**Automatic roll-fed microplate heat sealer**

**Who and why**
- Labs that seal dozens of plates a day cut foil by hand and burn fingers on hand presses.
- They want a benchtop machine that cuts a sheet from a roll and welds it onto the plate, at one tap on a screen.

**Must fit**
- SBS plates, 127.76 × 85.48 mm, 5 to 55 mm high; 96 wells at 9 mm pitch
- Foil roll 78 mm wide, 76 mm core, up to 170 mm diameter, 2.4 kg; changed without tools
- 230 V through an IEC C14 inlet; USB-B and Ethernet. Most benches have no compressed air.

**Targets**
- Sealing at up to 180 °C with 180 to 300 N
- Ready within 6 minutes; at most 350 W
- Full cycle within 25 s, with 3 s of sealing
- Plate offered wholly outside the housing, to a hand or a robot from above
- At most 250 wide, 480 deep and 750 mm high when shut; at most 30 kg
- Screen readable seated and standing: 30° of adjustment, one hand, at most 20 N

**Safety and care**
- No finger reaches hot or cutting parts in use.
- A hand caught by the moving plate carrier feels at most 50 N.
- After a power cut in mid-seal, the plate can be recovered without opening the housing.
- Room at 10 to 35 °C; outside wiped with 70% ethanol

**Business**
- 300 a year
- Parts and labour at most €3,000 each; all tooling together at most €10,000
- Built by a small sheet-metal and machining shop. It has no mould-making, and one fitter builds each machine at a bench with hand tools.

# The design

The well field of a 96-well plate is 8 × 12 wells at 9 mm, so 72 × 108 mm. Foil 78 mm wide covers it with 3 mm to spare each side, provided that the foil runs along the plate's length. That fixes the direction of everything else.

**One drawer for plate and foil**

I set the plate with its long side front to back. The frame's side plates then stand 102 mm apart, and with 6 mm plates and 53 mm of room each side for electrics and covers the body is 220 wide. Turned across, the 140 mm nest needs about 145 mm inside, and the body grows to 263, over the limit of 250.

The foil has to get under the press. I could push it straight in over the plate, but then 128 mm of limp foil hangs free. A separate shuttle would support it, at the price of another motor and pair of rails. Instead, the drawer carries a film table behind the nest, 160 mm back. With the drawer out, the nest is with the user and the table lies exactly under the press. Half the nest and half the table make 138 mm; the rest of the 160 holds a steel shutter and its foot.

As the drawer runs out, a rubber roller pays foil onto the table, where a vacuum groove holds its front end. After 120 mm of travel a solenoid drives a raked blade 8 mm down past a fixed one. Two suction cups on the press head then lift the 128 mm sheet by its ends. The platen is 111 long, which covers the well field and leaves 8.5 mm at each end for the cups.

The drawer's rails move and their carriages stay on the deck, directly under the press. The sealing force therefore always comes down over the carriages.

**Pressing plates of any height**

An air cylinder is out, as there is no air. A cam gives its force only near one height, and plates vary by 50 mm. A stepper with a 2 mm lead screw pushes equally well anywhere in its 73 mm stroke, and the thread locks itself without power.

Four springs between head and platen set the force and let the platen level itself. Each has 1.4 mm wire, 10.6 mm mean diameter and 4.5 coils: 81,500 × 1.4⁴ / (8 × 10.6³ × 4.5) = 7.3 N/mm. They are fitted 3 mm compressed, and a switch stops the motor after 4.5 mm more: 4 × 7.3 × 7.5 = 219 N. The motor is rated for 260 N.

At full stroke the platen's face is 6 mm above the nest's floor. With the 4.5 mm of spring travel added, plates under 10.5 mm are out of reach, so a loose 10 mm adapter raises them.

The platen is aluminium, 84 × 111 × 14, coated against sticking, with two 120 W cartridge heaters. It weighs 0.35 kg, so 180 K takes 0.35 × 900 × 180 / 240 = 236 s before losses. Two short mica strips and stainless screws keep the heat in it. A 230 °C cut-out with hand reset backs up the control.

**Keeping fingers out**

A steel guard behind the door is open only where drawer and plate pass. With the drawer out, the shutter fills that passage to within 1 mm at the sides and top. The press gets current only at either end of the drawer's travel. The drawer's motor is set low: 2π × 90 N mm × 0.55 / 8 mm lead = 39 N.

**Roll, chute and screen**

The roll sits on top at the back, on a spindle that lifts out of two slots; one hub comes off after a knurled nut. A chute straight up from the feed rollers would run into a full roll, so it leans 8° forward, and its curled lip passes the roll by about 5 mm. A smoked, see-through cover lifts off.

The screen hangs on two friction hinges of 0.45 N m each and tilts 40°. A push latch throws its lower edge out to the fingers. That takes up the first 6°, so a stop at 35° would leave 29°, 1° too few. The bezel's upper edge lies 12.7 mm in front of the hinge pin and 4.5 mm below it. At 40° it has risen to 12.7 sin 40° − 4.5 cos 40° = 4.7 mm above the pin, and there it meets the top of the fascia's opening.

**What 300 a year allows**

The frame is flat aluminium plate, laser-cut, drilled and tapped, with deck, motor plate and bridge dowelled between the sides. Their ends are milled, so the frame squares itself on the bench. Four 6 mm dowels carry the bridge's 220 N at 220 / 4 / 28 = 2 MPa. Steel side plates of the same 6 mm would add almost 10 kg and break the 30 kg limit.

Injection moulds for covers 400 × 524 mm would use up the tooling budget. I thermoform them in ABS, which wants draft and generous radii and allows no bosses. Their screws lie symmetrically about mid-height, so one cover from one tool fits both sides. Door and screen bezel are routed from ABS plate, with round inside corners. Panels, guard, shutter and chute are laser-cut sheet, one thickness per piece. Nest, film table and platen are milled; spindle, hubs and rollers are turned; the blades are hardened and ground.

I buy motors, rails, ball bushes, heaters, pump, valve, power supply, relay, display, hinges, latch, door knob and mains inlet. The control board stands at the rear, so that its USB and Ethernet sockets look straight out.

**Order of assembly**

The left plate goes on the base. Drawer, drawer drive, chute, cutter and press are built on the bench and screwed to it from the side; the feed roller is laid in before the chute. The right plate closes the frame and the dowels fix it. Then come sensors, board and pump, the finger guard, the screen, the panels, the side covers, and last the roll and its cover.

**Check against the brief**

- Size: met, 220 × 453 × 678 mm shut, with the door's knob. Mass: met, about 23.5 kg.
- Plates 5 to 55 mm: met. The nest's pocket is 128.4 × 86.2 mm, for 127.76 × 85.48. The lowest sits on the adapter and uses 68.5 of the 73 mm stroke; the tallest passes the guard with 11 mm to spare.
- Roll fit and tool-free change: met. Roll and hubs take 84 of the 102 mm between the sides, the hubs are 75.8 mm for the 76 mm core, and cover, spindle and nut come off by hand. Wider foil won't fit.
- Mains, USB and Ethernet, no air: met.
- Temperature: designed for 200 °C; evenness to be tested.
- Force: 219 N worked, to be tested, as spring rates vary.
- Warm-up: 4 minutes without losses, to be tested. Power: met, 2 × 120 W for the heaters and about 60 W into the 50 W supply make 300 of the 350 W.
- Cycle: the head travels about 280 mm and the drawer 320. At 30 and 80 mm/s that is 13 s, plus 3 s of sealing and the cut. To be tested.
- Plate outside: met, 4 mm clear of the fascia. A tilted screen hangs up to about 110 mm out over it, so a robot needs the screen shut.
- Fingers: missed in mid-travel. At both ends the way to hot and cutting parts is shut, but between them the passage is open, and the hot face is only 13 mm above its top edge. Before release, the passage must be closed above the drawer and a plate of any height all the way between the ends, even when the drawer is pulled out by hand without power. How has to be worked out, and it adds cost and perhaps cycle time.
- Caught hand: 39 N worked, to be tested.
- Power cut: to be tested. A screwdriver through the middle vent turns the press screw and winds the head up, and the drawer's screw can be driven back by a pull. A flush door would give no grip, only a 1 mm gap round it, so it has a knob, screwed on through the steel bracket behind. The knob takes 20 of the 480 − 433 = 47 mm that the depth leaves, with 10 mm for the fingertips behind its head.
- Screen: adjustment met. It stays anywhere from 6° to 40°, which is 34°, or shut at 0°; the latch pushes it out of the first 6°. At 40° its weight turns it back with about 0.35 N m, and the hinges hold 0.9. A stop at 36° would just do, and there the bezel's edge is 3.8 mm above the pin, so the sheet may be 4.7 − 3.8 = 0.9 mm out. Pushing it home takes about 14 N, if the bought latch keeps to 10 N; to be tested.
- Room temperature and ethanol: to be tested.
- Cost and tooling: not costed, so both stay open. Before release, parts and the fitter's hours have to be added up against €3,000, and the tooling quoted against €10,000. Flat plates, the single cover tool and the shared drawer serve them.

The model doesn't have the change due before release yet: its passage is still open between the ends.

Two more weak spots remain. The cutter needs about 6 N at the start from a solenoid that I estimate at 8 N. Its maker's force curve has to confirm that before release, or the cutter needs a stronger one. And the sheet waits for its plate 8 mm under the hot face, so long waits need a trial.

design.py (build123d, millimetres) builds the pieces and their assembly, and ends with product, the parts list, where each made piece names the folder of its shop programs. Its other words: bodies: what moves as one, the first standing still; joins: how the copies of a body hold; joints: a tree, each at 0 in the pose drawn; after: joints that move first; holds_by: the pair that keeps a setting, or hand, or load; loose: taken away before the rest moves; stops: copies that meet at the end of a range; couples: gears, screws, belts and cables; followers: pushed along until they touch; springs: their two ends; order: each copy with the way it comes from, and how far; show: about six seconds of the product at work; comes_out: pulls right out; pushed: stays until it is moved on; carries: the load of its use; yearly: how many are made in a year; spec: the ratings, loads, sizes and flows of such a product; harnesses: wires and cables with their ends, holds and runs, cut to length. Part 1 of 3:

FILE: design.py
"""Automatic roll-fed microplate heat sealer. x to the right, y back from the fascia, z up from the bench."""
from functools import cache
from math import cos, radians, sin

from build123d import *


# Stock and fasteners
SHEET, PLATE, THICK = 1.5, 6, 10  # steel panels, thin and thick aluminium plate
PITCH = {3: 0.5, 4: 0.7, 5: 0.8, 8: 1, 10: 1}  # M8 and M10 are fine threads
CLEAR = {3: 3.4, 4: 4.5, 5: 5.5}
PILOT, PILOT_DEEP = 2.3, 9  # for 2.9 tapping screws in ABS
CLINCH_HOLE, LOCK, EDGE = 4.2, 0.5, 0.8  # LOCK: washers; EDGE: chamfer round door and bezel
DOWEL_D, DOWEL_L = 6, 16

# Housing
WIDTH, DEPTH, HEIGHT, FLOOR, CORNER = 220, 400, 534, 10, 32
SEAM_X, SEAM_Y, SEAM = 102, 48, 0.4  # where the side covers and the top panel meet the fascia, and the gap there
PANEL_W, MID_Z = 2 * (SEAM_X - SEAM), (FLOOR + HEIGHT) / 2
COVER_WALL, COVER_EDGE = 3, 9
COVER_SCREW_Y, COVER_SCREW_Z = 28, (MID_Z - 184, MID_Z + 184)
BLOCK_X, BLOCK_W, BLOCK_L = 95, 12, 24  # blocks that hold the side covers at the rear
DOOR_W, DOOR_H, DOOR_T, DOOR_R, DOOR_Z, DOOR_GAP = 155, 168, 8, 11, 158, 1
KNOB_D, KNOB_L, KNOB_NECK, KNOB_ROOM = 25, 20, 12, 10  # without power, the drawer is pulled out by it
RECESS_W, RECESS_H, RECESS_Z, RECESS_R = 188, 186.2, 387.1, 6  # its top edge stops the screen at TILT
VENTS, VENT_PITCH, VENT_W, VENT_L, VENT_Y = 13, 12, 5, 58, 115  # the middle one lies over the press screw
HATCH_W, HATCH_Y, HATCH_Z = 116, 202, 494  # opening for the roll: width, front edge, lower edge in the rear panel
FEET = [(x, y) for x in (-85, 85) for y in (55, DEPTH - 55)]
RIB_X, RIB_W, RIB_L, RIB_Z = 97, 15.5, 200, 393  # welded behind the fascia, beside the screen
LUG_T, LUG_W, LUG_FOOT, LUG_REACH = 2, 14, 20, 28  # welded inside the panels
FRONT_LUG_Z, REAR_LUG_Z, BROW_LUG_Y, TOP_LUG_Y = (50, 268), (60, 470), (40,), (66, 352)
FASCIA = [SEAM_Y - SEAM - CORNER, (CORNER, 90), HEIGHT - FLOOR - 2 * CORNER, (CORNER, 90), 4]
REAR = [4, (CORNER, 90), HEIGHT - FLOOR - 2 * CORNER, (CORNER, 90), 4]
PANEL_END = CORNER + 4 + SEAM  # from front or rear to where base plate and top panel begin
LUG = [LUG_REACH + 2.5, (2 * LUG_T, 90), LUG_FOOT - 2 * LUG_T]

# Screen
BEZEL_W, BEZEL_H, BEZEL_T, BEZEL_R, BEZEL_Z, BEZEL_LIP = 182, 174, 12, 4, 384, 1.5
WINDOW_W, WINDOW_H, WINDOW_R, DISPLAY_W, DISPLAY_H, DISPLAY_R = 156, 134, 1.5, 173, 146, 3.5
BOSS_W, BOSS_H, BOSS_BACK, BOSS_R, BOSS_ROOT = 106, 7, 2.5, 3, 3.5  # the rounded boss in the gap over the screen
HINGE_X, HINGE_L, HINGE_T, HINGE_LEAF, HINGE_HOLES, HINGE_ARM = 70, 30, 4, 17, 18, 11.5
HINGE_Y, HINGE_Z, TILT = BEZEL_T + SHEET, 475.5, 40
WELL_Y, WELL_LOW, WELL_HIGH, WELL_SCREW_Z = HINGE_Y + HINGE_T, 288, 498, (315, 440)
WELL = [WELL_Y - 3.5, (2 * SHEET, 90), WELL_HIGH - WELL_LOW - 4 * SHEET, (2 * SHEET, 90), WELL_Y - 3.5]
HINGE_SCREW_X = [s * HINGE_X + h * HINGE_HOLES / 2 for s in (-1, 1) for h in (-1, 1)]
BACK_SCREWS = [(x, BEZEL_Z - HINGE_Z + HINGE_ARM) for x in (-HINGE_X, HINGE_X)]
SOCKET, GROMMET_HOLE = (20, 45), 20  # the display's socket, from its middle
GRIP_W, GRIP_DEEP, GRIP_LIP = 60, 4, 2.5  # groove under the bezel to pull it by
LATCH_Z, LATCH_AXIS, LATCH_TRAVEL, LATCH_HOLES = 335, 6.5, 14, [(18, -12), (18, 12)]  # a push on the bezel's lower bar lets it spring out to the fingers
PUSH_IN = 1.3  # degrees

# Film roll and its cover
FILM_W, ROLL_D, CORE_D, ROLL_Y, ROLL_Z = 78, 170, 76, 310, 510
HUB_D, HUB_T, HUB_L, HUB_LEAD, DRAG_D, DRAG_DEEP, DRAG_GAP = 84, 3, 14, 2, 18, 10, 0.7
SPINDLE_D, JOURNAL_D, COLLAR_D = 12, 6, 22
DOG_D, DOG_L, DOG_IN, DOG_X = 3, 24, 8, -46  # a cross pin in the collar comes round to a stop pin, and keeps the spindle from turning
STOP_PIN, STOP_PIN_L = (ROLL_Y + (DOG_D + DOWEL_D) / 2, ROLL_Z - 22), 14  # under the spindle, so that the roll's drag presses it against the slot's wall
ROLL_NUT_D, ROLL_NUT_T, SPINDLE_END = 30, 7, 56.5
HOOD_W, HOOD_T, HOOD_LEAN = 124, 3, 72
HOOD = [4, (420, -15), 4, (76, -109), 4, (400, -20), 4, (20, -108), 10]
TAB_W, TAB_L, TAB_H, PEG_L, PEG_DROP, PEG_Y = 10, 7, 30, 5, 6, 193

# Frame
INNER, OUTER = 51, 51 + PLATE  # faces of the side plates
FRAME_FRONT, FRAME_BACK, FRAME_LOW, FRAME_TOP, FRAME_R = WELL_Y + SHEET, 390, FLOOR + PLATE, 524, 12
BASE_SCREW_Y = (60, DEPTH / 2, DEPTH - 60)
WINDOWS = {-1: [(92, 189, 94, 194), (320, 185, 60, 100)], 1: [(116, 189, 96, 194), (320, 185, 60, 100), (185, 395, 70, 110)]}  # middle y, z, width, height
GUARD_Z, GUARD_SCREW_Z, PASSAGE_W, PASSAGE_TOP = (59, 257), (66, 250), 101, 163  # behind the door

# Drawer
PRESS_Y, TRAVEL = 92, 160  # middle of nest and platen; stroke of the drawer
DECK_Z, DECK_BACK, DECK_SCREW_Y, DECK_DOWEL_Y = 60, PRESS_Y + 61, (-34, 34), (-50, 50)
RAIL_X, RAIL_L, RAIL_Y, RAIL_H, RAIL_PITCH, CARRIAGE_HOLES = 28, 275, 182.5, 13, 25, 20
RAIL_SCREW_Y = [RAIL_Y + k * RAIL_PITCH for k in (-5, -2, 0, 2, 5)]
TRAY_W, TRAY_FRONT, TRAY_BACK, TRAY_Z = 96, 14, 338, DECK_Z + THICK + RAIL_H
NEST_W, NEST_L, NEST_H, NEST_OPEN, NEST_LEAD, NEST_RELIEF = 97, 140, 22, 80, 1.5, 6
NEST_FLOOR, NEST_RIM, NEST_TAP = 8, 3, 4.8  # a shut floor and a rim keep spills in
SBS_L, SBS_W, SBS_H, POCKET_L, POCKET_W = 127.76, 85.48, 14.35, 128.4, 86.2  # SBS plate and SBS nest
WELLS, WELL_PITCH, TUBE_HOLE = (8, 12), 9, 5.5  # wells 96; the cone of a 0.2 ml PCR tube seats in the hole
NEST_Z, SEAT_Z, ADAPTER_T = TRAY_Z + PLATE, TRAY_Z + PLATE + NEST_FLOOR, 10
NEST_SCREWS = [(x, y) for x in (-12, 12) for y in (-40, 40)]
SHUTTER_T, SHUTTER_W, SHUTTER_H, SHUTTER_Y = 2, PASSAGE_W - 2, PASSAGE_TOP - 1 - NEST_Z, WELL_Y + TRAVEL  # with the drawer out, it fills the guard's passage
SHUTTER, SHUTTER_SCREWS = [SHUTTER_H - 2 * SHUTTER_T, (SHUTTER_T, -90), 12.5], [(-40, -10), (40, -10)]
SHEET_L, TABLE_L, TABLE_W, TABLE_CHANNEL, TABLE_LIP, TABLE_Y = 128, 136, 84, 81, 2, PRESS_Y + TRAVEL
GROOVE_L, GROOVE_W, GROOVE_DEEP, GROOVE_Y = 64, 3, 0.5, -48  # vacuum holds the film's end on the table
PORT_D, PORT_X, PORT_Z, PORT_DEEP, HOSE_TIE = 1.5, 30, 4, 14, (41, 329)
BRACKET_T, BRACKET_W, BRACKET_TOP, BRACKET_SCREWS = 3, 90, 200, [(-30, 28), (30, 28)]
BRACKET = [BRACKET_TOP - TRAY_Z - BRACKET_T, (2 * BRACKET_T, 90), 26]
DOOR_SCREWS = [(x, z) for x in (-35, 35) for z in (120, 190)]
LEAD_Z, NUT_Y, NUT_BLOCK_W, NUT_BLOCK_SCREW_X, FLAG_H = 46, DECK_BACK + TRAVEL + THICK, 40, (-12, 12), 14
MOTOR_PLATE_Z, MOTOR_PLATE_SCREW_Z, MOTOR_PLATE_DOWEL_Z = (20, 88), (28, 80), (41, 67)
MOTOR_S, MOTOR_HOLES, MOTOR_BOSS, LEAD_D, LEAD_L, NUT_HOLES, NUT_BARREL = 42.3, 31, 22, 8, 200, 16, 10.2  # NEMA 17, Tr8

# Head
PLATEN_W, PLATEN_L, PLATEN_T, PLATEN_Z, STROKE, FLOAT = 84, 111, 14, 176, 73, 6
HEATER_D, HEATER_L, HEATER_X, HEATER_Y, HEATER_Z, HEATER_EAR, PROBE_Y = 8, 75, -44, 28, 6.5, 11, -18
INSULATOR_L, INSULATOR_W, INSULATOR_T, INSULATOR_Y, PLATEN_SCREW_X = 44, 14, 8, (-45, 45), (-16, 16)  # two short strips, with air between them
PLATEN_SCREWS = [(x, y) for x in PLATEN_SCREW_X for y in INSULATOR_Y]
CUTOUT_HOLES, CUTOUT_ROOM = 24, (44, 38)
PLATEN_MID, PRESSER_Z = PLATEN_Z + PLATEN_T / 2, PLATEN_Z + PLATEN_T + INSULATOR_T
ARM_X, ARM_W = 86, 14  # the head plate's arms carry the wires
SPRINGS = [(x, y) for x in (-32, 32) for y in (-46, 46)]
SPRING_L, HEAD_L, CONTACT, TRIP = 20, 134, (31, -22), 4.5  # the switch trips at 4.5 of float, where the springs give 220 N
HEAD_Z, CONTACT_Z = PRESSER_Z + THICK + SPRING_L, PRESSER_Z + THICK + TRIP + 2
CUPS, CUP_L, CUP_W, CUP_H, CUP_DROP, CUP_STROKE = [(0, -59.5), (0, 59.5)], 30, 5, 6, 8, 15  # sprung cups carry the sheet by its ends, CUP_DROP under the hot face
CUP_Z, HOLDER_Z, HOLDER_L, STEM_D = PLATEN_Z - CUP_DROP, HEAD_Z - 12, 36, 4
ROD_D, ROD_Y, BUSH_D, BUSH_L, BUSH_FLANGE, BUSH_FLANGE_T, BUSH_HOLES = 10, (-44, 44), 19, 55, 40, 6, 29
BRIDGE_Z, BRIDGE_L, BRIDGE_SCREW_Y, BRIDGE_DOWEL_Y, YOKE_W, YOKE_L = 305, 132, (-46, 46), (-30, 30), 64, 112
BUSH_Z = BRIDGE_Z + THICK + BUSH_FLANGE_T
YOKE_Z = BUSH_Z + STROKE

# Cutter and feed
FILM_Z, CUT_Y, CUT_STROKE, BLADE_T = 105, 196, 8, 2.8
BLADE_W, BLADE_H, BLADE_LOW, BLADE_HIGH, BEVEL = 92, 40, 3, 7, 45  # at rest the raked edge stands clear above the film's channel
SLIT_W, SLIT_H, SLIT_BAR, SLIT_RELIEF, SLIT_BEVEL, BLADE_PINS = 86, 10, 5, 3, 60, [(-30, 19), (30, 19)]
TONGUE_W, TONGUE_H, TEE_Z, TEE_FLATS, TEE_T, NECK_D, NECK_L = 26, 59, 50, 11, 3, 7, 12  # the blade hangs on its holder's hexagon by a T-slot, free to lie flat and to come off forward
CUTTER_BACK, CUTTER_H, CUTTER_SCREW_Z = CUT_Y + BLADE_T + THICK, (5, 135), (145, 225)
SOLENOID_Z, SOLENOID_L, SOLENOID_W, SOLENOID_AXIS, SOLENOID_HOLES, RETURN_L = 210, 50, 36, 16.8, (-14, 14), 22
SOLENOID_Y, STRAP_T, STRAP_SCREW_X = CUTTER_BACK - SOLENOID_AXIS, 3, (-26, 26)
NIP_Y, NIP_Z, NIP_SQUEEZE, ROLLER_D, ROLLER_CORE, ROLLER_L = 241, 175, 0.1, 20, 14, 50
PINCH_D, PINCH_BORE, AXLE_D, AXLE_L, AXLE_HOLE, PINCH_X, ROLLER_BORE, SET_SCREW_X = 24, 8.1, 8, 100, 4.2, (-44, 44), 20, 41
ROLLER_Y, PINCH_Y = NIP_Y + ROLLER_D / 2, NIP_Y + NIP_SQUEEZE - PINCH_D / 2
BUSH_SEAT, BUSH_PLATE_HOLES = 8, (-13, 13)  # the plate centres itself on the roller's journal before its screws are tightened
PINCH_SPRING_L, PINCH_LIFT = PINCH_Y - AXLE_D / 2 - CUTTER_BACK, PINCH_Y - PINCH_D / 2 - CUTTER_BACK
GUIDE_T, GUIDE_W, GUIDE_GAP, GUIDE_R, GUIDE_LIP, GUIDE_SCREW_X = 0.8, 96, 2, 24, 18, (-43, 43)
GUIDE_RISE, GUIDE_LEAN, GUIDE_RUN = 158, 8, 232  # the chute leans past the roll, up to the hatch, where the film runs in over a round lip
GUIDE_START = NIP_Y + GUIDE_GAP / 2 - GUIDE_R - GUIDE_LIP
FRONT_GUIDE = [GUIDE_LIP, (GUIDE_R - GUIDE_GAP, 90), GUIDE_RISE, (GUIDE_R - GUIDE_GAP, GUIDE_LEAN), GUIDE_RUN, (2 * GUIDE_T, 30), 12]
REAR_GUIDE = [GUIDE_LIP, (GUIDE_R + GUIDE_T, 90), GUIDE_RISE, (GUIDE_R + GUIDE_T, GUIDE_LEAN), GUIDE_RUN, (10, -90 - GUIDE_LEAN), 2]
BAR_H, BAR_Z, BAR_UP, BAR_BACK, BAR_TAP, BAR_END = 20, (148, 265), 163, GUIDE_GAP / 2 + GUIDE_T, 6, -3
BARS = [*[Pos(0, NIP_Y, z) for z in BAR_Z],  # places on the film's line
        Pos(0, NIP_Y + GUIDE_GAP / 2 - GUIDE_R, FILM_Z + GUIDE_R + GUIDE_RISE) * Rot(X=GUIDE_LEAN) * Pos(0, GUIDE_R - GUIDE_GAP / 2, BAR_UP)]

# Electrics and vacuum, placed by y and z on the side plates
SUPPLY, SUPPLY_HOLES = (305, 355), [(y, z) for y in (-31, 31) for z in (-37, 37)]
RELAY, RELAY_HOLES, EARTH = (205, 290), (-23.8, 23.8), (315, 95)
BOARD, BOARD_L, BOARD_W, BOARD_LIFT, BOARD_T = (317, 360), 160, 130, 8, 1.6
BOARD_HOLES = [(x, y) for x in (-74, 64) for y in (-59, 59)]
USB_Y, LAN_Y = -30, 25  # sockets at the board's rear edge
PUMP, PUMP_HOLES, PUMP_LIFT, VALVE, VALVE_HOLES = (270, 62), (-26, 26), 15, (185, 95), (-11, 11)
WALL_PORT, BARB_Z, BARB_L = (262, 143), 4, 9  # two elbows lead the table's vacuum through the right plate
FAN_Z, FAN_S, FAN_T, FAN_HOLES, INLET_X, INLET_Z = 210, 60, 25, 50, -80, 170
ROCKER_Y, ROCKER_Z, ROCKER_TILT, PIVOT_D, PIVOT_L, POLES = 14, 2, 9, 1.2, 14.4, (-3.5, 3.5)  # the rocker's pivot in the inlet; live and neutral lie side by side along it
HEEL_X, HEEL_Z = 8.2, -3  # the rocker's lower corners
TOWER_W, TOWER_L, CLICK_D, CLICK_L = 4.4, 10, 2.5, 6.5  # for each pole, a tower under the rocker guides a sprung plunger
FULCRUM, SEESAW_L, SEESAW_W, SEESAW_T, SEESAW_TILT, EAR_X, EAR_H = 12, 16, 4, 0.5, 12, 3.4, 3.4  # each contact blade tips on a knife edge under the pivot
CLICK_REACH = (FULCRUM * cos(radians(SEESAW_TILT)) - SEESAW_T - CLICK_D / 2) / cos(radians(ROCKER_TILT + SEESAW_TILT)) + CLICK_D / 2  # from the pivot to a plunger's tip
SENSOR_L, SENSOR_GAP = 30, 1  # half the switches' range; set by their threads
HOME_SENSOR, OUT_SENSOR = (NUT_Y - 1, LEAD_Z), (DECK_BACK + 1, LEAD_Z)  # the press has current only while one of them sees the nut block's flag
HEAD_SENSOR = PRESS_Y, YOKE_Z + THICK - 1  # sees the yoke's top edge only once the cups are clear above the shutter
PLATE_SENSOR = PRESS_Y - 34, SEAT_Z + ADAPTER_T + 2  # looks in at the nest's open side
TIES = {-1: {"supply tie": (328, 255, 90), "trunk": (280, 100, 0), "loop": (170, 130, 90), "relay tie": (220, 190, 90), "dc": (295, 258, 90), "drawer": (365, 125, 90)},  # y, z, the bundle's way in degrees
        1: {"power": (305, 255, 90), "rear": (336, 255, 90), "fan tie": (366, 255, 90), "base": (276, 255, 90), "pump": (280, 120, 90), "valve": (208, 48, 45),
            "plate": (120, 30, 0), "head": (195, 265, 90), "solenoid": (195, 322, 90), "press": (172, 296, 45), "home": (131, 399, 0), "screen": (110, 440, 0)}}
PLUGS = {"J1": (-7, "+24V_IN GND RELAY +24V"),  # place along the board's edge, and nets from pin 1 on
         "J2": (-45, "+24V PUMP +24V VALVE +24V VACUUM GND +24V DRAWER_HOME GND +24V DRAWER_OUT GND +24V PLATE GND"),
         "J3": (22, "FEED1 FEED2 FEED3 FEED4 DRAWER1 DRAWER2 DRAWER3 DRAWER4 +24V FILM GND"), "J4": (49, "+24V GND"), "J5": (-36, "TEMP GND +24V CONTACT GND"),
         "J6": (5, "PRESS1 PRESS2 PRESS3 PRESS4 +24V CUT +24V HEAD_HOME GND"), "J7": (40, "+24V GND TX RX")}

X, Y, Z = Vector(1, 0, 0), Vector(0, 1, 0), Vector(0, 0, 1)
SIDES, ORIGIN = (-1, 1), [(0, 0)]
LOW, HIGH = (Align.CENTER, Align.CENTER, Align.MIN), (Align.CENTER, Align.CENTER, Align.MAX)


def on(x, y, z, out=Z, along=None):
    """A place whose z axis points along out."""
    return Location(Plane((x, y, z), x_dir=along or (Y if abs(out.X) else X), z_dir=out))


def square(pitch):
    return [(x * pitch / 2, y * pitch / 2) for x in SIDES for y in SIDES]


def ring(d, start=0):
    return [tuple(Vector(d / 2, 0).rotate(Axis.Z, start + 90 * k))[:2] for k in range(4)]


def slab(w, h, t, r=0, at=(0, 0), z=0, mode=Mode.ADD):
    """A rectangle with corners of radius r, extruded up from z."""
    with BuildSketch(Plane((*at, z))) as outline:
        RectangleRounded(w, h, r) if r else Rectangle(w, h)
    extrude(outline.sketch, t, mode=mode)


def rounds(*steps):
    """Cylinders on the z axis: diameter, from, to."""
    for d, low, high in steps:
        with Locations((0, 0, low)):
            Cylinder(d / 2, high - low, align=LOW)


def holes(d, points):
    """Through holes along z."""
    with Locations(*points):
        Cylinder(d / 2, 500, mode=Mode.SUBTRACT)


def bores(d, depth, places):
    with Locations(*places):
        Cylinder(d / 2, depth, align=HIGH, mode=Mode.SUBTRACT)


def taps(m, depth, places):
    """Blind threads, with the tap drill three pitches deeper."""
    bores(m, depth, places)
    bores(m - PITCH[m], depth + 3 * PITCH[m], places)


def sinks(m, places, deeper=0):
    """Clearance holes, countersunk for ISO 10642."""
    bores(CLEAR[m], THICK, places)
    with Locations(*places):
        Cone(0, 1.12 * m + deeper, 1.12 * m + deeper, align=HIGH, mode=Mode.SUBTRACT)


def reams(d, depth, places):
    """Blind reamed holes, drilled half a millimetre deeper."""
    bores(d, depth, places)
    bores(d - 0.2, depth + 0.5, places)


def edge_holes(screws, dowels=()):
    """M4 threads and dowel holes by which a cross plate is fixed between the side plates."""
    taps(4, 12, [on(s * INNER, y, THICK / 2, X * s) for s in SIDES for y in screws])
    if dowels:
        reams(DOWEL_D, DOWEL_L - PLATE + 1, [on(s * INNER, y, THICK / 2, X * s) for s in SIDES for y in dowels])


def course(start, heading, steps, off=0):
    """Edges of a line of straights (length) and bends (radius, degrees to the left), off to its left."""
    point, edges = Vector(*start) + (Y * off).rotate(Axis.Z, heading), []
    for step in steps:
        if isinstance(step, tuple):
            radius, turn = step
            centre = point + (Y * ((radius if turn > 0 else -radius) - off)).rotate(Axis.Z, heading)
            edges.append(Edge.make_three_point_arc(*[centre + (point - centre).rotate(Axis.Z, turn * k / 2) for k in range(3)]))
            heading += turn
        else:
            edges.append(Edge.make_line(point, point + (X * step).rotate(Axis.Z, heading)))
        point = edges[-1] @ 1
    return edges


def strip(start, heading, steps, t, width):
    """Bent sheet, centred on x; seen from the right, its metal lies left of the course."""
    a, b = course(start, heading, steps), course(start, heading, steps, t)
    side = Face(Wire([*a, Edge.make_line(a[-1] @ 1, b[-1] @ 1), *b, Edge.make_line(a[0] @ 0, b[0] @ 0)]))
    extrude(Plane.YZ.offset(-width / 2) * side, width, dir=X)


# Each bent piece: start, heading, course, thickness
FASCIA_BENDS = (SEAM_Y - SEAM, HEIGHT - MID_Z), 180, FASCIA, SHEET
REAR_BENDS = (-CORNER - REAR[0], FLOOR - MID_Z), 0, REAR, SHEET
LUG_BENDS = (0, LUG[0] + 2 * LUG_T), -90, LUG, LUG_T
WELL_BENDS = (2 - WELL_Y, 0), 0, WELL, SHEET
BRACKET_BENDS = (0, BRACKET_TOP - TRAY_Z), -90, BRACKET, BRACKET_T
SHUTTER_BENDS = (0, SHUTTER_H), -90, SHUTTER, SHUTTER_T
FRONT_GUIDE_BENDS = (0, GUIDE_GAP), 0, FRONT_GUIDE, GUIDE_T
REAR_GUIDE_BENDS = (0, -GUIDE_T), 0, REAR_GUIDE, GUIDE_T
HOOD_BENDS = (HOOD_T, 0), HOOD_LEAN, HOOD, HOOD_T


# Housing
def make_fascia():
    with BuildPart() as fascia:
        strip(*FASCIA_BENDS, PANEL_W)
        with BuildSketch(Plane.XZ):
            with Locations((0, RECESS_Z - MID_Z)):
                RectangleRounded(RECESS_W, RECESS_H, RECESS_R)
            with Locations((0, DOOR_Z - MID_Z)):
                RectangleRounded(DOOR_W + 2 * DOOR_GAP, DOOR_H + 2 * DOOR_GAP, DOOR_R + DOOR_GAP)
        extrude(amount=-SHEET, mode=Mode.SUBTRACT)
    return fascia.part


def make_fascia_rib():
    with BuildPart() as rib:
        slab(RIB_W, RIB_L, SHEET)
    return rib.part


def make_top_panel():
    with BuildPart() as top:
        with BuildSketch():
            Rectangle(PANEL_W, DEPTH - PANEL_END - SEAM_Y, align=(Align.CENTER, Align.MIN))
            with Locations((0, HATCH_Y - SEAM_Y)):
                RectangleRounded(HATCH_W, DEPTH, 4, align=(Align.CENTER, Align.MIN), mode=Mode.SUBTRACT)
            with Locations((0, VENT_Y - SEAM_Y)), GridLocations(VENT_PITCH, 0, VENTS, 1):
                SlotOverall(VENT_L, VENT_W, rotation=90, mode=Mode.SUBTRACT)
            with Locations((0, PEG_Y - SEAM_Y)), GridLocations(HOOD_W - 2 * HOOD_T - TAB_W, 0, 2, 1):
                Rectangle(TAB_W + 1, PEG_L + 1, mode=Mode.SUBTRACT)  # for the roll cover's pegs
        extrude(amount=SHEET)
    return top.part


def make_rear_panel():
    with BuildPart() as rear:
        strip(*REAR_BENDS, PANEL_W)
        slab(HATCH_W, DEPTH, HEIGHT, z=HATCH_Z - MID_Z, mode=Mode.SUBTRACT)
        with BuildSketch(Plane.XZ):
            with Locations((0, FAN_Z - MID_Z)):
                with GridLocations(6, 0, 7, 1):
                    SlotOverall(44, 4, rotation=90)
                with Locations(*square(FAN_HOLES)):
                    Circle(CLEAR[4] / 2)
            with Locations((INLET_X, INLET_Z - MID_Z)):
                RectangleRounded(27.5, 47.5, 2)  # IEC C14 inlet with switch
            with Locations((OUTER + BOARD_LIFT + BOARD_T, BOARD[1] - MID_Z)):
                with Locations((5.5, USB_Y)):
                    RectangleRounded(14, 15, 1)  # USB-B
                with Locations((7, LAN_Y)):
                    RectangleRounded(17, 19, 1)  # RJ45
            with Locations(*[(s * BLOCK_X, z - MID_Z) for s in SIDES for z in COVER_SCREW_Z]):
                Circle(CLEAR[3] / 2)
        extrude(amount=SHEET, mode=Mode.SUBTRACT)
    return rear.part


def make_panel_lug():
    with BuildPart() as lug:
        strip(*LUG_BENDS, LUG_W)
        bores(CLEAR[4], LUG_T, [on(0, 0, LUG_REACH - SHEET, -Y)])
    return lug.part


def cover_pan(wall=0):
    """The side cover's outer form, or the room inside it; it runs on below the rim at z = 0."""
    with BuildPart() as pan:
        slab(DEPTH - 2 * wall, HEIGHT - FLOOR - 2 * wall, 12 - wall, CORNER - wall, z=WIDTH / 2 - SEAM_X - 12)
        fillet(pan.edges().group_by(Axis.Z)[-1], COVER_EDGE - wall)
    return pan.part


def make_side_cover():
    with BuildPart() as cover:
        add(cover_pan())
        add(cover_pan(COVER_WALL), mode=Mode.SUBTRACT)
        split(bisect_by=Plane.XY)
        sinks(3, [(COVER_SCREW_Y - DEPTH / 2, z - MID_Z, WIDTH / 2 - SEAM_X) for z in COVER_SCREW_Z])
    return cover.part


def make_cover_block():
    reach = WIDTH / 2 - COVER_WALL - BLOCK_X
    with BuildPart() as block:
        slab(BLOCK_W, BLOCK_L, THICK, at=(0, -BLOCK_L / 2), z=-THICK / 2)
        slab(reach, 16, THICK, at=(reach / 2, 8 - BLOCK_L), z=-THICK / 2)
        fillet(block.edges().filter_by(Axis.Z).sort_by_distance((BLOCK_W / 2, 16 - BLOCK_L, 0))[0], 2)
        bores(PILOT, 10, [on(0, 0, 0, Y)])
    return block.part


def make_door():
    with BuildPart() as door:
        slab(DOOR_W, DOOR_H, DOOR_T, DOOR_R)
        chamfer(door.edges().group_by(Axis.Z)[-1], EDGE)
        bores(4, 5.5, [on(x, z - DOOR_Z, 0, -Z) for x, z in DOOR_SCREWS])  # for heat-set inserts
        holes(CLEAR[4], ORIGIN)  # for the knob's screw
    return door.part


def make_door_bracket():
    with BuildPart() as bracket:
        strip(*BRACKET_BENDS, BRACKET_W)
        holes(CLEAR[4], [(x, y - DOOR_T) for x, y in BRACKET_SCREWS])
        bores(CLEAR[3], BRACKET_T, [on(x, 0, z - TRAY_Z, -Y) for x, z in DOOR_SCREWS])
        bores(CLEAR[4], BRACKET_T, [on(0, 0, DOOR_Z - TRAY_Z, -Y)])  # for the knob's screw
    return bracket.part


def make_finger_guard():
    low, high = GUARD_Z
    with BuildPart() as sheet:
        slab(PANEL_W - 4, high - low, SHEET, 3, at=(0, (low + high) / 2))
        slab(PASSAGE_W, PASSAGE_TOP, SHEET, 3, at=(0, PASSAGE_TOP / 2), mode=Mode.SUBTRACT)
        holes(CLEAR[3], [(s * (INNER + PLATE / 2), z) for s in SIDES for z in GUARD_SCREW_Z])
    return sheet.part


# Screen
BEZEL_SCREWS = BACK_SCREWS + [(x, HINGE_Z - HINGE_ARM - BEZEL_Z) for x in HINGE_SCREW_X]


def bezel_outline():
    with BuildSketch() as outline:
        RectangleRounded(BEZEL_W, BEZEL_H, BEZEL_R)
        with Locations((0, BEZEL_H / 2)):
            Rectangle(BOSS_W, 2 * BOSS_H)
        fillet([v for v in outline.vertices().group_by(Axis.Y)[-2] if abs(v.X) < BOSS_W / 2 + 1], BOSS_ROOT)
    return outline.sketch


def make_bezel():
    with BuildPart() as bezel:
        extrude(bezel_outline(), BEZEL_T - BOSS_BACK)
        fillet(bezel.edges().group_by(Axis.Y)[-1].sort_by(Axis.Z)[-1], BOSS_R)
        slab(BEZEL_W, BEZEL_H, BEZEL_T, BEZEL_R)
        chamfer(bezel.edges().group_by(Axis.Z)[-1], EDGE)
        slab(DISPLAY_W + 1, DISPLAY_H + 1, BEZEL_T - BEZEL_LIP, DISPLAY_R, mode=Mode.SUBTRACT)
        slab(WINDOW_W, WINDOW_H, BEZEL_T, WINDOW_R, mode=Mode.SUBTRACT)
        slab(GRIP_W, 2 * GRIP_DEEP, BEZEL_T - GRIP_LIP, DISPLAY_R, at=(0, -BEZEL_H / 2), mode=Mode.SUBTRACT)
        bores(PILOT, PILOT_DEEP, [on(x, y, 0, -Z) for x, y in BEZEL_SCREWS])
    return bezel.part


def make_screen_back():
    with BuildPart() as back:
        slab(BEZEL_W - 1, BEZEL_H - 1, SHEET, BEZEL_R)
        slab(20, 12, SHEET, 3, at=SOCKET, mode=Mode.SUBTRACT)
        holes(CLEAR[3], BEZEL_SCREWS)
        holes(8, [(s * (INNER + PLATE / 2), WELL_SCREW_Z[0] - BEZEL_Z) for s in SIDES])  # for screw heads, when the screen is pushed in
    return back.part


def make_screen_well():
    with BuildPart() as well:
        strip(*WELL_BENDS, PANEL_W - 2)
        bores(CLEAR[3], SHEET, [on(s * (INNER + PLATE / 2), SHEET, z - WELL_LOW, Y) for s in SIDES for z in WELL_SCREW_Z])
        bores(CLINCH_HOLE, SHEET, [on(x, SHEET, HINGE_Z + HINGE_ARM - WELL_LOW, Y) for x in HINGE_SCREW_X])
        with Locations(*[on(s * HINGE_X, SHEET, HINGE_Z - HINGE_LEAF / 2 - 0.5 - WELL_LOW, Y) for s in SIDES]):  # room for the moving leaves
            Box(HINGE_L + 2, HINGE_LEAF + 2, SHEET, align=HIGH, mode=Mode.SUBTRACT)
        bores(9, SHEET, [on(x, SHEET, BEZEL_Z + z - WELL_LOW, Y) for x, z in BACK_SCREWS + [(OUTER + LATCH_AXIS, LATCH_Z - BEZEL_Z)]])  # for screw heads and the latch
        bores(GROMMET_HOLE, SHEET, [on(SOCKET[0], SHEET, BEZEL_Z + SOCKET[1] - WELL_LOW, Y)])
    return well.part


# Roll cover and roll holder
def make_cover_arch():
    with BuildPart() as arch:
        strip(*HOOD_BENDS, HOOD_W - 2 * HOOD_T)
    return arch.part


def make_cover_cheek():
    edges = course(*HOOD_BENDS[:3], HOOD_T)
    front, back = edges[0] @ 0, edges[-1] @ 1
    with BuildPart() as cheek:
        with BuildSketch():
            with BuildLine():
                add(edges)
                Polyline(back, (back.X, -CORNER), (back.X - CORNER, -CORNER), (back.X - CORNER, 0), (front.X, 0), front)
            make_face()
            with Locations((back.X - CORNER, -CORNER)):
                Circle(CORNER, mode=Mode.SUBTRACT)  # follows the body's rear edge
        extrude(amount=HOOD_T)
    return cheek.part


def make_cover_tab():
    lean = Vector(TAB_H, 0).rotate(Axis.Z, HOOD_LEAN + HOOD[1][1] / 5)
    with BuildPart() as tab:
        with BuildSketch():
            Polygon((-TAB_L / 2, 0), (TAB_L / 2, 0), lean + X * TAB_L / 2, lean - X * TAB_L / 2, align=None)
            Polygon((-PEG_L / 2, 0), (1 - PEG_L / 2, -PEG_DROP), (PEG_L / 2 - 1, -PEG_DROP), (PEG_L / 2, 0), align=None)
        extrude(amount=TAB_W)
    return tab.part


HUB_FACE, SPIGOT_D = FILM_W / 2 + HUB_T, CORE_D - 0.2
SPINDLE = [(JOURNAL_D, -SPINDLE_END, 0.5 - INNER), (COLLAR_D, 0.5 - INNER, -HUB_FACE), (SPINDLE_D - 0.08, -HUB_FACE, HUB_FACE + DRAG_GAP),
           (8.4, HUB_FACE + DRAG_GAP, HUB_FACE + DRAG_GAP + 2), (10, HUB_FACE + DRAG_GAP + 2, INNER - 0.5), (JOURNAL_D, INNER - 0.5, SPINDLE_END)]


def make_spindle():
    with BuildPart() as spindle:
        rounds(*SPINDLE)
        reams(DOG_D, DOG_IN, [on(-COLLAR_D / 2, 0, DOG_X, -X)])
    return spindle.part


def make_roll_hub():
    with BuildPart() as hub:
        rounds((HUB_D, -HUB_T, 0), (SPIGOT_D, 0, HUB_L))  # goes into the 76 film core
        chamfer(hub.edges().group_by(Axis.Z)[-1], HUB_LEAD)
        bores(DRAG_D, DRAG_DEEP, [on(0, 0, -HUB_T, -Z)])  # for the drag spring
        holes(SPINDLE_D, ORIGIN)
    return hub.part


# Frame
BAR_SCREWS = [tuple((bar * Pos(0, BAR_BACK + THICK / 2, BAR_END)).position)[1:] for bar in BARS]
FRAME_SCREWS = ([(PRESS_Y + y, DECK_Z + THICK / 2) for y in DECK_SCREW_Y] + [(TRAY_BACK + THICK / 2, z) for z in MOTOR_PLATE_SCREW_Z] + BAR_SCREWS
                + [(CUTTER_BACK - THICK / 2, z) for z in CUTTER_SCREW_Z] + [(PRESS_Y + y, BRIDGE_Z + THICK / 2) for y in BRIDGE_SCREW_Y])
FRAME_DOWELS = ([(PRESS_Y + y, DECK_Z + THICK / 2) for y in DECK_DOWEL_Y] + [(TRAY_BACK + THICK / 2, z) for z in MOTOR_PLATE_DOWEL_Z]
                + [(PRESS_Y + y, BRIDGE_Z + THICK / 2) for y in BRIDGE_DOWEL_Y])
LUGS = ([(SHEET, z, Y) for z in FRONT_LUG_Z] + [(y, HEIGHT - SHEET, -Z) for y in BROW_LUG_Y + TOP_LUG_Y]
        + [(DEPTH - SHEET, z, -Y) for z in REAR_LUG_Z])  # y, z and the way inward
LUG_SCREWS = [(y + way.Y * (LUG_REACH - SHEET), z + way.Z * (LUG_REACH - SHEET)) for y, z, way in LUGS]
FEED_SCREWS = [(ROLLER_Y + y, NIP_Z + z) for y, z in square(MOTOR_HOLES)]
SUPPLY_SCREWS = [(SUPPLY[0] + y, SUPPLY[1] + z) for y, z in SUPPLY_HOLES]
RELAY_SCREWS = [(RELAY[0], RELAY[1] + z) for z in RELAY_HOLES]
BOARD_POSTS = [(BOARD[0] + y, BOARD[1] + z) for y, z in BOARD_HOLES]
PUMP_POSTS = [(PUMP[0] + y, PUMP[1]) for y in PUMP_HOLES]
VALVE_SCREWS = [(VALVE[0] + y, VALVE[1]) for y in VALVE_HOLES]
LATCH_SCREWS = [(FRAME_FRONT + y, LATCH_Z + z) for y, z in LATCH_HOLES]
BUSH_PLATE_SCREWS = [(ROLLER_Y, NIP_Z + z) for z in BUSH_PLATE_HOLES]
WALL_SENSORS = [HOME_SENSOR, HEAD_SENSOR, OUT_SENSOR, PLATE_SENSOR]


def side_plate(side):
    """What both side plates share, drawn in y and z of the product."""
    with BuildPart() as plate:
        with BuildSketch():
            with Locations((FRAME_FRONT, FRAME_LOW)):
                RectangleRounded(FRAME_BACK - FRAME_FRONT, FRAME_TOP - FRAME_LOW, FRAME_R, align=Align.MIN)
            for y, z, w, h in WINDOWS[side]:
                with Locations((y, z)):
                    RectangleRounded(w, h, FRAME_R, mode=Mode.SUBTRACT)
            with Locations((ROLL_Y, FRAME_TOP)):
                SlotOverall(2 * (FRAME_TOP - ROLL_Z) + JOURNAL_D, JOURNAL_D + 0.4, rotation=90, mode=Mode.SUBTRACT)
                Rectangle(14, 14, rotation=45, mode=Mode.SUBTRACT)  # leads the spindle in
            for y, z, way in TIES[side].values():
                with Locations(Pos(y, z) * Rot(Z=way)), GridLocations(0, 11, 1, 2):
                    Circle(2.75, mode=Mode.SUBTRACT)
        extrude(amount=PLATE)
        holes(CLEAR[4], FRAME_SCREWS)
        holes(DOWEL_D, FRAME_DOWELS + [STOP_PIN])
        holes(4, LUG_SCREWS)
        holes(3, [(COVER_SCREW_Y, z) for z in COVER_SCREW_Z])
        taps(3, 8, [on(y, FRAME_LOW, PLATE / 2, -Y) for y in BASE_SCREW_Y] + [on(FRAME_FRONT, z, PLATE / 2, -X) for z in WELL_SCREW_Z + GUARD_SCREW_Z])
    return plate.part


def make_left_plate():
    with BuildPart() as plate:
        add(side_plate(-1))
        holes(9, [(ROLLER_Y, NIP_Z)])
        holes(3, BUSH_PLATE_SCREWS)
        holes(CLEAR[3], SUPPLY_SCREWS)
        holes(4, RELAY_SCREWS + [EARTH])
    return plate.part


def make_right_plate():
    with BuildPart() as plate:
        add(side_plate(1))
        holes(MOTOR_BOSS + 0.4, [(ROLLER_Y, NIP_Z)])
        holes(CLEAR[3], FEED_SCREWS)
        holes(3, BOARD_POSTS + VALVE_SCREWS + LATCH_SCREWS + [WALL_PORT])
        holes(CLEAR[4], PUMP_POSTS)
        holes(8, WALL_SENSORS)
    return plate.part


BASE_SCREWS = [(s * (INNER + PLATE / 2), y) for s in SIDES for y in BASE_SCREW_Y]
CARRIAGE_SCREWS = [(s * RAIL_X + x, y) for s in SIDES for x, y in square(CARRIAGE_HOLES)]
BUSH_SCREWS = [(x, y + rod) for rod in ROD_Y for x, y in ring(BUSH_HOLES, 45)]


def make_base_plate():
    with BuildPart() as base:
        slab(PANEL_W, DEPTH - 2 * PANEL_END, PLATE)
        sinks(3, [on(x, y - DEPTH / 2, 0, -Z) for x, y in BASE_SCREWS])
        holes(4, [(x, y - DEPTH / 2) for x, y in FEET])
    return base.part


def make_deck():
    with BuildPart() as deck:
        slab(2 * INNER, 2 * (DECK_BACK - PRESS_Y), THICK)
        sinks(3, [on(x, y, 0, -Z) for x, y in CARRIAGE_SCREWS], deeper=1)
        edge_holes(DECK_SCREW_Y, DECK_DOWEL_Y)
    return deck.part


def make_bridge():
    with BuildPart() as bridge:
        slab(2 * INNER, BRIDGE_L, THICK)
        holes(MOTOR_BOSS + 0.4, ORIGIN)
        holes(CLEAR[3], square(MOTOR_HOLES))
        holes(BUSH_D, [(0, y) for y in ROD_Y])
        holes(4, BUSH_SCREWS)
        edge_holes(BRIDGE_SCREW_Y, BRIDGE_DOWEL_Y)
    return bridge.part


def make_motor_plate():
    low, high = MOTOR_PLATE_Z
    with BuildPart() as plate:
        slab(2 * INNER, high - low, THICK, at=(0, (low + high) / 2 - LEAD_Z))
        holes(MOTOR_BOSS + 0.4, ORIGIN)
        holes(CLEAR[3], square(MOTOR_HOLES))
        edge_holes([z - LEAD_Z for z in MOTOR_PLATE_SCREW_Z], [z - LEAD_Z for z in MOTOR_PLATE_DOWEL_Z])
    return plate.part


# Drawer
def make_tray():
    with BuildPart() as tray:
        slab(TRAY_W, TRAY_BACK - TRAY_FRONT, PLATE, 3, at=(0, (TRAY_BACK + TRAY_FRONT) / 2))
        holes(3, [(s * RAIL_X, y) for s in SIDES for y in RAIL_SCREW_Y])
        holes(3, [(x, y + SHUTTER_Y) for x, y in SHUTTER_SCREWS])
        holes(4, BRACKET_SCREWS)
        holes(CLEAR[5], [HOSE_TIE])
        holes(CLEAR[3], [(x, y + middle) for middle in (PRESS_Y, TABLE_Y) for x, y in NEST_SCREWS])
        sinks(4, [(x, NUT_Y - THICK / 2, PLATE) for x in NUT_BLOCK_SCREW_X])
    return tray.part


NEST_CORNERS = [(x * POCKET_W / 2, y * POCKET_L / 2) for x in SIDES for y in SIDES]


def make_nest():  # SBS nest
    with BuildPart() as nest:
        slab(NEST_W, NEST_L, NEST_H)
        slab(POCKET_W, POCKET_L, NEST_H, z=NEST_FLOOR, mode=Mode.SUBTRACT)
        chamfer(nest.faces().sort_by(Axis.Z)[-1].inner_wires()[0].edges(), NEST_LEAD)
        slab(NEST_W, NEST_OPEN, NEST_H, z=NEST_FLOOR + NEST_RIM, mode=Mode.SUBTRACT)  # open to a gripper, and too narrow for a plate that lies across
        bores(NEST_RELIEF, NEST_H - NEST_FLOOR, [(x, y, NEST_H) for x, y in NEST_CORNERS])
        taps(3, NEST_TAP, [on(x, y, 0, -Z) for x, y in NEST_SCREWS])
    return nest.part


def make_adapter():  # SBS plate outline; raises low plates, and centres PCR plates by their tubes
    with BuildPart() as adapter:
        slab(SBS_W, SBS_L, ADAPTER_T, 3)
        with GridLocations(WELL_PITCH, WELL_PITCH, *WELLS):
            holes(TUBE_HOLE, ORIGIN)
    return adapter.part


def make_shutter():
    with BuildPart() as shutter:
        strip(*SHUTTER_BENDS, SHUTTER_W)
        fillet(shutter.edges().filter_by(Axis.Y).group_by(Axis.Z)[-1], 2)
        holes(CLEAR[3], SHUTTER_SCREWS)
    return shutter.part


def make_film_table():
    floor = THICK - TABLE_LIP
    with BuildPart() as table:
        slab(TABLE_W, TABLE_L, THICK)
        slab(TABLE_CHANNEL, TABLE_L, TABLE_LIP, z=floor, mode=Mode.SUBTRACT)
        with BuildSketch(Plane((0, GROOVE_Y, floor))):
            SlotCenterToCenter(GROOVE_L, GROOVE_W)
        extrude(amount=-GROOVE_DEEP, mode=Mode.SUBTRACT)
        bores(PORT_D, floor - PORT_Z, [(PORT_X, GROOVE_Y, floor)])
        bores(3 - PITCH[3], PORT_DEEP, [on(TABLE_W / 2, GROOVE_Y, PORT_Z, X)])
        bores(3, 4, [on(TABLE_W / 2, GROOVE_Y, PORT_Z, X)])  # vacuum elbow
        holes(3, NEST_SCREWS)
    return table.part


def make_nut_block():
    top, below = TRAY_Z - LEAD_Z, 14
    with BuildPart() as block:
        slab(NUT_BLOCK_W, top + below, THICK, at=(0, (top - below) / 2))
        slab(TRAY_W / 2, FLAG_H, THICK, at=(TRAY_W / 4, 0))  # flag for the switches
        holes(NUT_BARREL + 0.2, ORIGIN)
        holes(CLEAR[3], ring(NUT_HOLES))
        taps(4, 12, [on(x, top, THICK / 2, Y) for x in NUT_BLOCK_SCREW_X])
    return block.part


# Head
def make_platen():
    left, right = -PLATEN_W / 2, PLATEN_W / 2
    with BuildPart() as platen:
        slab(PLATEN_W, PLATEN_L, PLATEN_T, 3)
        reams(HEATER_D, HEATER_L + 1, [on(left, s * HEATER_Y, HEATER_Z, -X) for s in SIDES])
        taps(3, 6, [on(left, s * (HEATER_Y + HEATER_EAR), HEATER_Z, -X) for s in SIDES])
        taps(4, 8, [on(right, PROBE_Y, PLATEN_T / 2, X), on(left, 0, PLATEN_T / 2, -X)])  # sensor, earth
        taps(4, 8, [(x, y, PLATEN_T) for x, y in PLATEN_SCREWS])
        taps(3, 7, [(0, s * CUTOUT_HOLES / 2, PLATEN_T) for s in SIDES])
    return platen.part


def make_insulator():
    with BuildPart() as insulator:
        slab(INSULATOR_L, INSULATOR_W, INSULATOR_T, 3)
        holes(CLEAR[4], [(x, 0) for x in PLATEN_SCREW_X])
    return insulator.part


def make_pressing_plate():
    with BuildPart() as plate:
        slab(PLATEN_W, PLATEN_L, THICK, 3)
        slab(*CUTOUT_ROOM, THICK, 6, mode=Mode.SUBTRACT)
        holes(CLEAR[4], PLATEN_SCREWS)
        holes(5, SPRINGS)
    return plate.part


def make_head_plate():
    with BuildPart() as plate:
        slab(PLATEN_W, HEAD_L, THICK, 3)
        slab(2 * ARM_X, ARM_W, THICK, 3)
        holes(7, [(s * (ARM_X - 8), 0) for s in SIDES])  # for cable ties
        slab(*CUTOUT_ROOM, THICK, 6, mode=Mode.SUBTRACT)
        holes(6.3, SPRINGS)  # play lets the platen level itself
        holes(CLEAR[5], [(0, y) for y in ROD_Y])
        holes(8, [CONTACT] + CUPS)
        holes(8.5, PLATEN_SCREWS)  # the platen comes off from above
    return plate.part


ROD_L, ROD_TAP = YOKE_Z - HEAD_Z - THICK, 12
SLEEVE_D, SLEEVE_WALL, SLEEVE_L = 16, 2.5, BUSH_Z - BUSH_L - HEAD_Z - THICK


def make_guide_rod():
    with BuildPart() as rod:
        rounds((ROD_D, 0, ROD_L))
        chamfer(rod.edges().filter_by(GeomType.CIRCLE), 0.5)
        taps(5, ROD_TAP, [on(0, 0, 0, -Z), on(0, 0, ROD_L)])
    return rod.part


def make_tube(d, bore, length):
    with BuildPart() as tube:
        rounds((d, 0, length))
        holes(bore, ORIGIN)
    return tube.part


def make_stop_sleeve():
    return make_tube(SLEEVE_D, SLEEVE_D - 2 * SLEEVE_WALL, SLEEVE_L)


def make_yoke():
    with BuildPart() as yoke:
        slab(YOKE_W, YOKE_L, THICK, 8)
        holes(NUT_BARREL + 0.2, ORIGIN)
        holes(CLEAR[3], ring(NUT_HOLES))
        holes(CLEAR[5], [(0, y) for y in ROD_Y])
    return yoke.part


# Compression springs: wire, outside diameter, active coils, free length, fitted length; each is drawn as its envelope
PRESS_SPRING = 1.4, 12, 4.5, 23, SPRING_L
RETURN_SPRING = 0.9, 15, 6, 35, RETURN_L
BLADE_SPRING = 0.6, 8, 3, 8.5, 9 - BLADE_T
DRAG_SPRING = 1.3, 17, 3, 17, DRAG_DEEP + DRAG_GAP
PINCH_SPRING = 0.6, 7, 8, 27, PINCH_SPRING_L
CLICK_SPRING = 0.3, 2.4, 8, 7.5, CLICK_REACH - CLICK_L


def make_spring(wire, outer, coils, free, fitted):
    return make_tube(outer, outer - 2 * wire, fitted)


# Cutter; the origins of the plate and the blades lie on the film's line
def make_cutter_plate():
    low, high = CUTTER_H
    with BuildPart() as plate:
        slab(2 * INNER, high - low, THICK, at=(0, (low + high) / 2))
        holes(4, BLADE_PINS)
        holes(3, [(x, NIP_Z - FILM_Z) for x in PINCH_X])
        slab(SOLENOID_W + 4, 2 * SOLENOID_L + 4, THICK, 2, at=(0, SOLENOID_Z + SOLENOID_L / 2 - FILM_Z), mode=Mode.SUBTRACT)
        holes(4, [(x, SOLENOID_Z - FILM_Z) for x in STRAP_SCREW_X])
        edge_holes([z - FILM_Z for z in CUTTER_SCREW_Z])
    return plate.part


def make_solenoid_strap():
    with BuildPart() as strap:
        slab(66, 42, STRAP_T, 3)
        holes(CLEAR[4], [(x, 0) for x in STRAP_SCREW_X] + [(0, z) for z in SOLENOID_HOLES])
    return strap.part


def make_fixed_blade():
    with BuildPart() as blade:
        slab(TRAY_W, BLADE_H + SLIT_BAR, BLADE_T, 2, at=(0, (BLADE_H - SLIT_BAR) / 2))
        slab(SLIT_W, SLIT_H, BLADE_T, 1, at=(0, SLIT_H / 2), mode=Mode.SUBTRACT)
        for s in SIDES:  # the grinding wheel runs out here
            slab(SLIT_RELIEF, 4, BLADE_T, 1, at=(s * (SLIT_W - SLIT_RELIEF) / 2, 0), mode=Mode.SUBTRACT)
        with Locations(Pos(Z=BLADE_T) * Rot(X=SLIT_BEVEL)):  # the slit's lower edge cuts, and its bevel leads the film up to it
            Box(SLIT_W - SLIT_RELIEF, 2 * BLADE_T, BLADE_T, align=(Align.CENTER, Align.MAX, Align.MAX), mode=Mode.SUBTRACT)
        holes(4.1, BLADE_PINS)
    return blade.part


BLADE_EDGE = [(-BLADE_W / 2, BLADE_LOW), (BLADE_W / 2, BLADE_HIGH)]

def make_moving_blade():
    edge = Vector(*BLADE_EDGE[1]) - Vector(*BLADE_EDGE[0])
    with BuildPart() as blade:
        with BuildSketch():
            Polygon(*BLADE_EDGE, (BLADE_W / 2, BLADE_H - 4), (TONGUE_W / 2, BLADE_H), (TONGUE_W / 2, TONGUE_H),
                    (-TONGUE_W / 2, TONGUE_H), (-TONGUE_W / 2, BLADE_H), (-BLADE_W / 2, BLADE_H - 4), align=None)
            with Locations((0, TEE_Z + TEE_T)):
                Rectangle(TEE_FLATS + 0.15, TEE_T + 0.3, align=(Align.CENTER, Align.MAX), mode=Mode.SUBTRACT)
                Rectangle(NECK_D + 0.4, NECK_L, align=(Align.CENTER, Align.MIN), mode=Mode.SUBTRACT)
            with Locations(*[(x, y + CUT_STROKE / 2) for x, y in BLADE_PINS]):
                SlotCenterToCenter(CUT_STROKE - 0.3, 5.3, rotation=90, mode=Mode.SUBTRACT)
        extrude(amount=BLADE_T)
        with Locations(Plane(BLADE_EDGE[0], x_dir=edge).location * Rot(X=BEVEL)):
            Box(3 * BLADE_W, 20, 20, align=LOW, mode=Mode.SUBTRACT)
    return blade.part


def make_blade_holder():
    with BuildPart() as holder:
        hexagon(TEE_FLATS, 0, TEE_T)
        rounds((NECK_D, TEE_T, TEE_T + NECK_L))
        holes(4, ORIGIN)
    return holder.part


# Feed
ROLLER = [(JOURNAL_D - 0.05, -OUTER - PLATE - 1, 1 - INNER), (ROLLER_CORE, 1 - INNER, INNER - 1)]
CLIP_X, CLIP_T, CLIP_D, CLIP_GROOVE = ROLLER_L / 2 + 0.3, 0.9, 7, 0.95  # DIN 6799


def make_roller_core():
    with BuildPart() as core:
        rounds(*ROLLER)
        bores(5, ROLLER_BORE, [(0, 0, INNER - 1)])  # the motor's D shaft
        bores(4.8, ROLLER_BORE + 1, [(0, 0, INNER - 1)])
        bores(3, ROLLER_CORE / 2, [on(ROLLER_CORE / 2, 0, SET_SCREW_X, X)])
    return core.part


def make_bush_plate():
    with BuildPart() as plate:
        slab(18, 40, PLATE, 4)
        holes(BUSH_SEAT, ORIGIN)
        holes(CLEAR[4], [(0, z) for z in BUSH_PLATE_HOLES])  # on M3 screws
    return plate.part


def make_roller_sleeve():
    return make_tube(ROLLER_D, ROLLER_CORE, ROLLER_L)


def make_pinch_roller():
    return make_tube(PINCH_D, PINCH_BORE, ROLLER_L)


def make_pinch_axle():
    with BuildPart() as axle:
        rounds((AXLE_D, -AXLE_L / 2, AXLE_L / 2))
        with Locations((0, 0, CLIP_X), (0, 0, -CLIP_X - CLIP_GROOVE)):
            add(make_tube(AXLE_D + 1, CLIP_D, CLIP_GROOVE), mode=Mode.SUBTRACT)
        bores(AXLE_HOLE, AXLE_D, [on(AXLE_D / 2, 0, x, X) for x in PINCH_X])
    return axle.part


GUIDE_SEATS = [bar * on(x, GUIDE_GAP / 2, BAR_TAP, -Y) for bar in BARS for x in GUIDE_SCREW_X]


def guide(bends):
    with BuildPart() as sheet:
        strip(*bends, GUIDE_W)
        with BuildSketch(Plane.XZ):
            with Locations((0, NIP_Z - FILM_Z)):
                RectangleRounded(ROLLER_L + 6, 18, 2)  # the rollers reach through
            with Locations((0, BAR_Z[1] - FILM_Z)):
                Circle(4.5)  # the film sensor looks through
        extrude(amount=-DEPTH, mode=Mode.SUBTRACT)
        bores(CLEAR[3], THICK, [Pos(0, -GUIDE_START, -FILM_Z) * seat * Pos(Z=THICK / 2) for seat in GUIDE_SEATS])
    return sheet.part


def make_front_guide():
    return guide(FRONT_GUIDE_BENDS)


def make_rear_guide():
    return guide(REAR_GUIDE_BENDS)


def make_guide_bar():
    with BuildPart() as bar:
        slab(2 * INNER, BAR_H, THICK)
        holes(3, [(x, BAR_TAP) for x in GUIDE_SCREW_X])
        holes(8, ORIGIN)
        edge_holes([BAR_END])
    return bar.part


def make_control_board():
    with BuildPart() as board:
        slab(BOARD_L, BOARD_W, BOARD_T)
        holes(3.2, BOARD_HOLES + [(BOARD_L / 2 - 8.2, LAN_Y + s * 5.7) for s in SIDES])  # and the RJ45 socket's pegs
    return board.part


# Bought fasteners
def hexagon(flats, low, high, mode=Mode.ADD):
    with BuildSketch(Plane.XY.offset(low)) as outline:
        RegularPolygon(flats / 2, 6, major_radius=False)
    extrude(outline.sketch, high - low, mode=mode)


@cache
def make_cap_screw(m, length):
    with BuildPart() as screw:
        rounds((m, -length, 0), (1.5 * m + 1, 0, m))
        hexagon({3: 2.5, 4: 3, 5: 4}[m], 0.45 * m, m, Mode.SUBTRACT)
    return screw.part


@cache
def make_button_screw(m, length):
    with BuildPart() as screw:
        Cylinder(0.95 * m, 0.55 * m, align=LOW)
        fillet(screw.edges().group_by(Axis.Z)[-1], 0.45 * m)
        rounds((m, -length, 0))
        hexagon(m / 2 + 0.5, 0.2 * m, m, Mode.SUBTRACT)
    return screw.part


@cache
def make_sunk_screw(m, length):
    with BuildPart() as screw:
        Cone(m / 2, 1.12 * m, 0.62 * m, align=HIGH)
        rounds((m, -length, 0))
        hexagon(m / 2 + 0.5, -0.4 * m, 0, Mode.SUBTRACT)
    return screw.part


@cache
def make_set_screw(length):
    with BuildPart() as screw:
        rounds((3, -length, 0))
        chamfer(screw.edges().group_by(Axis.Z)[0], 0.35)
        hexagon(1.5, -1.2, 0, Mode.SUBTRACT)
    return screw.part
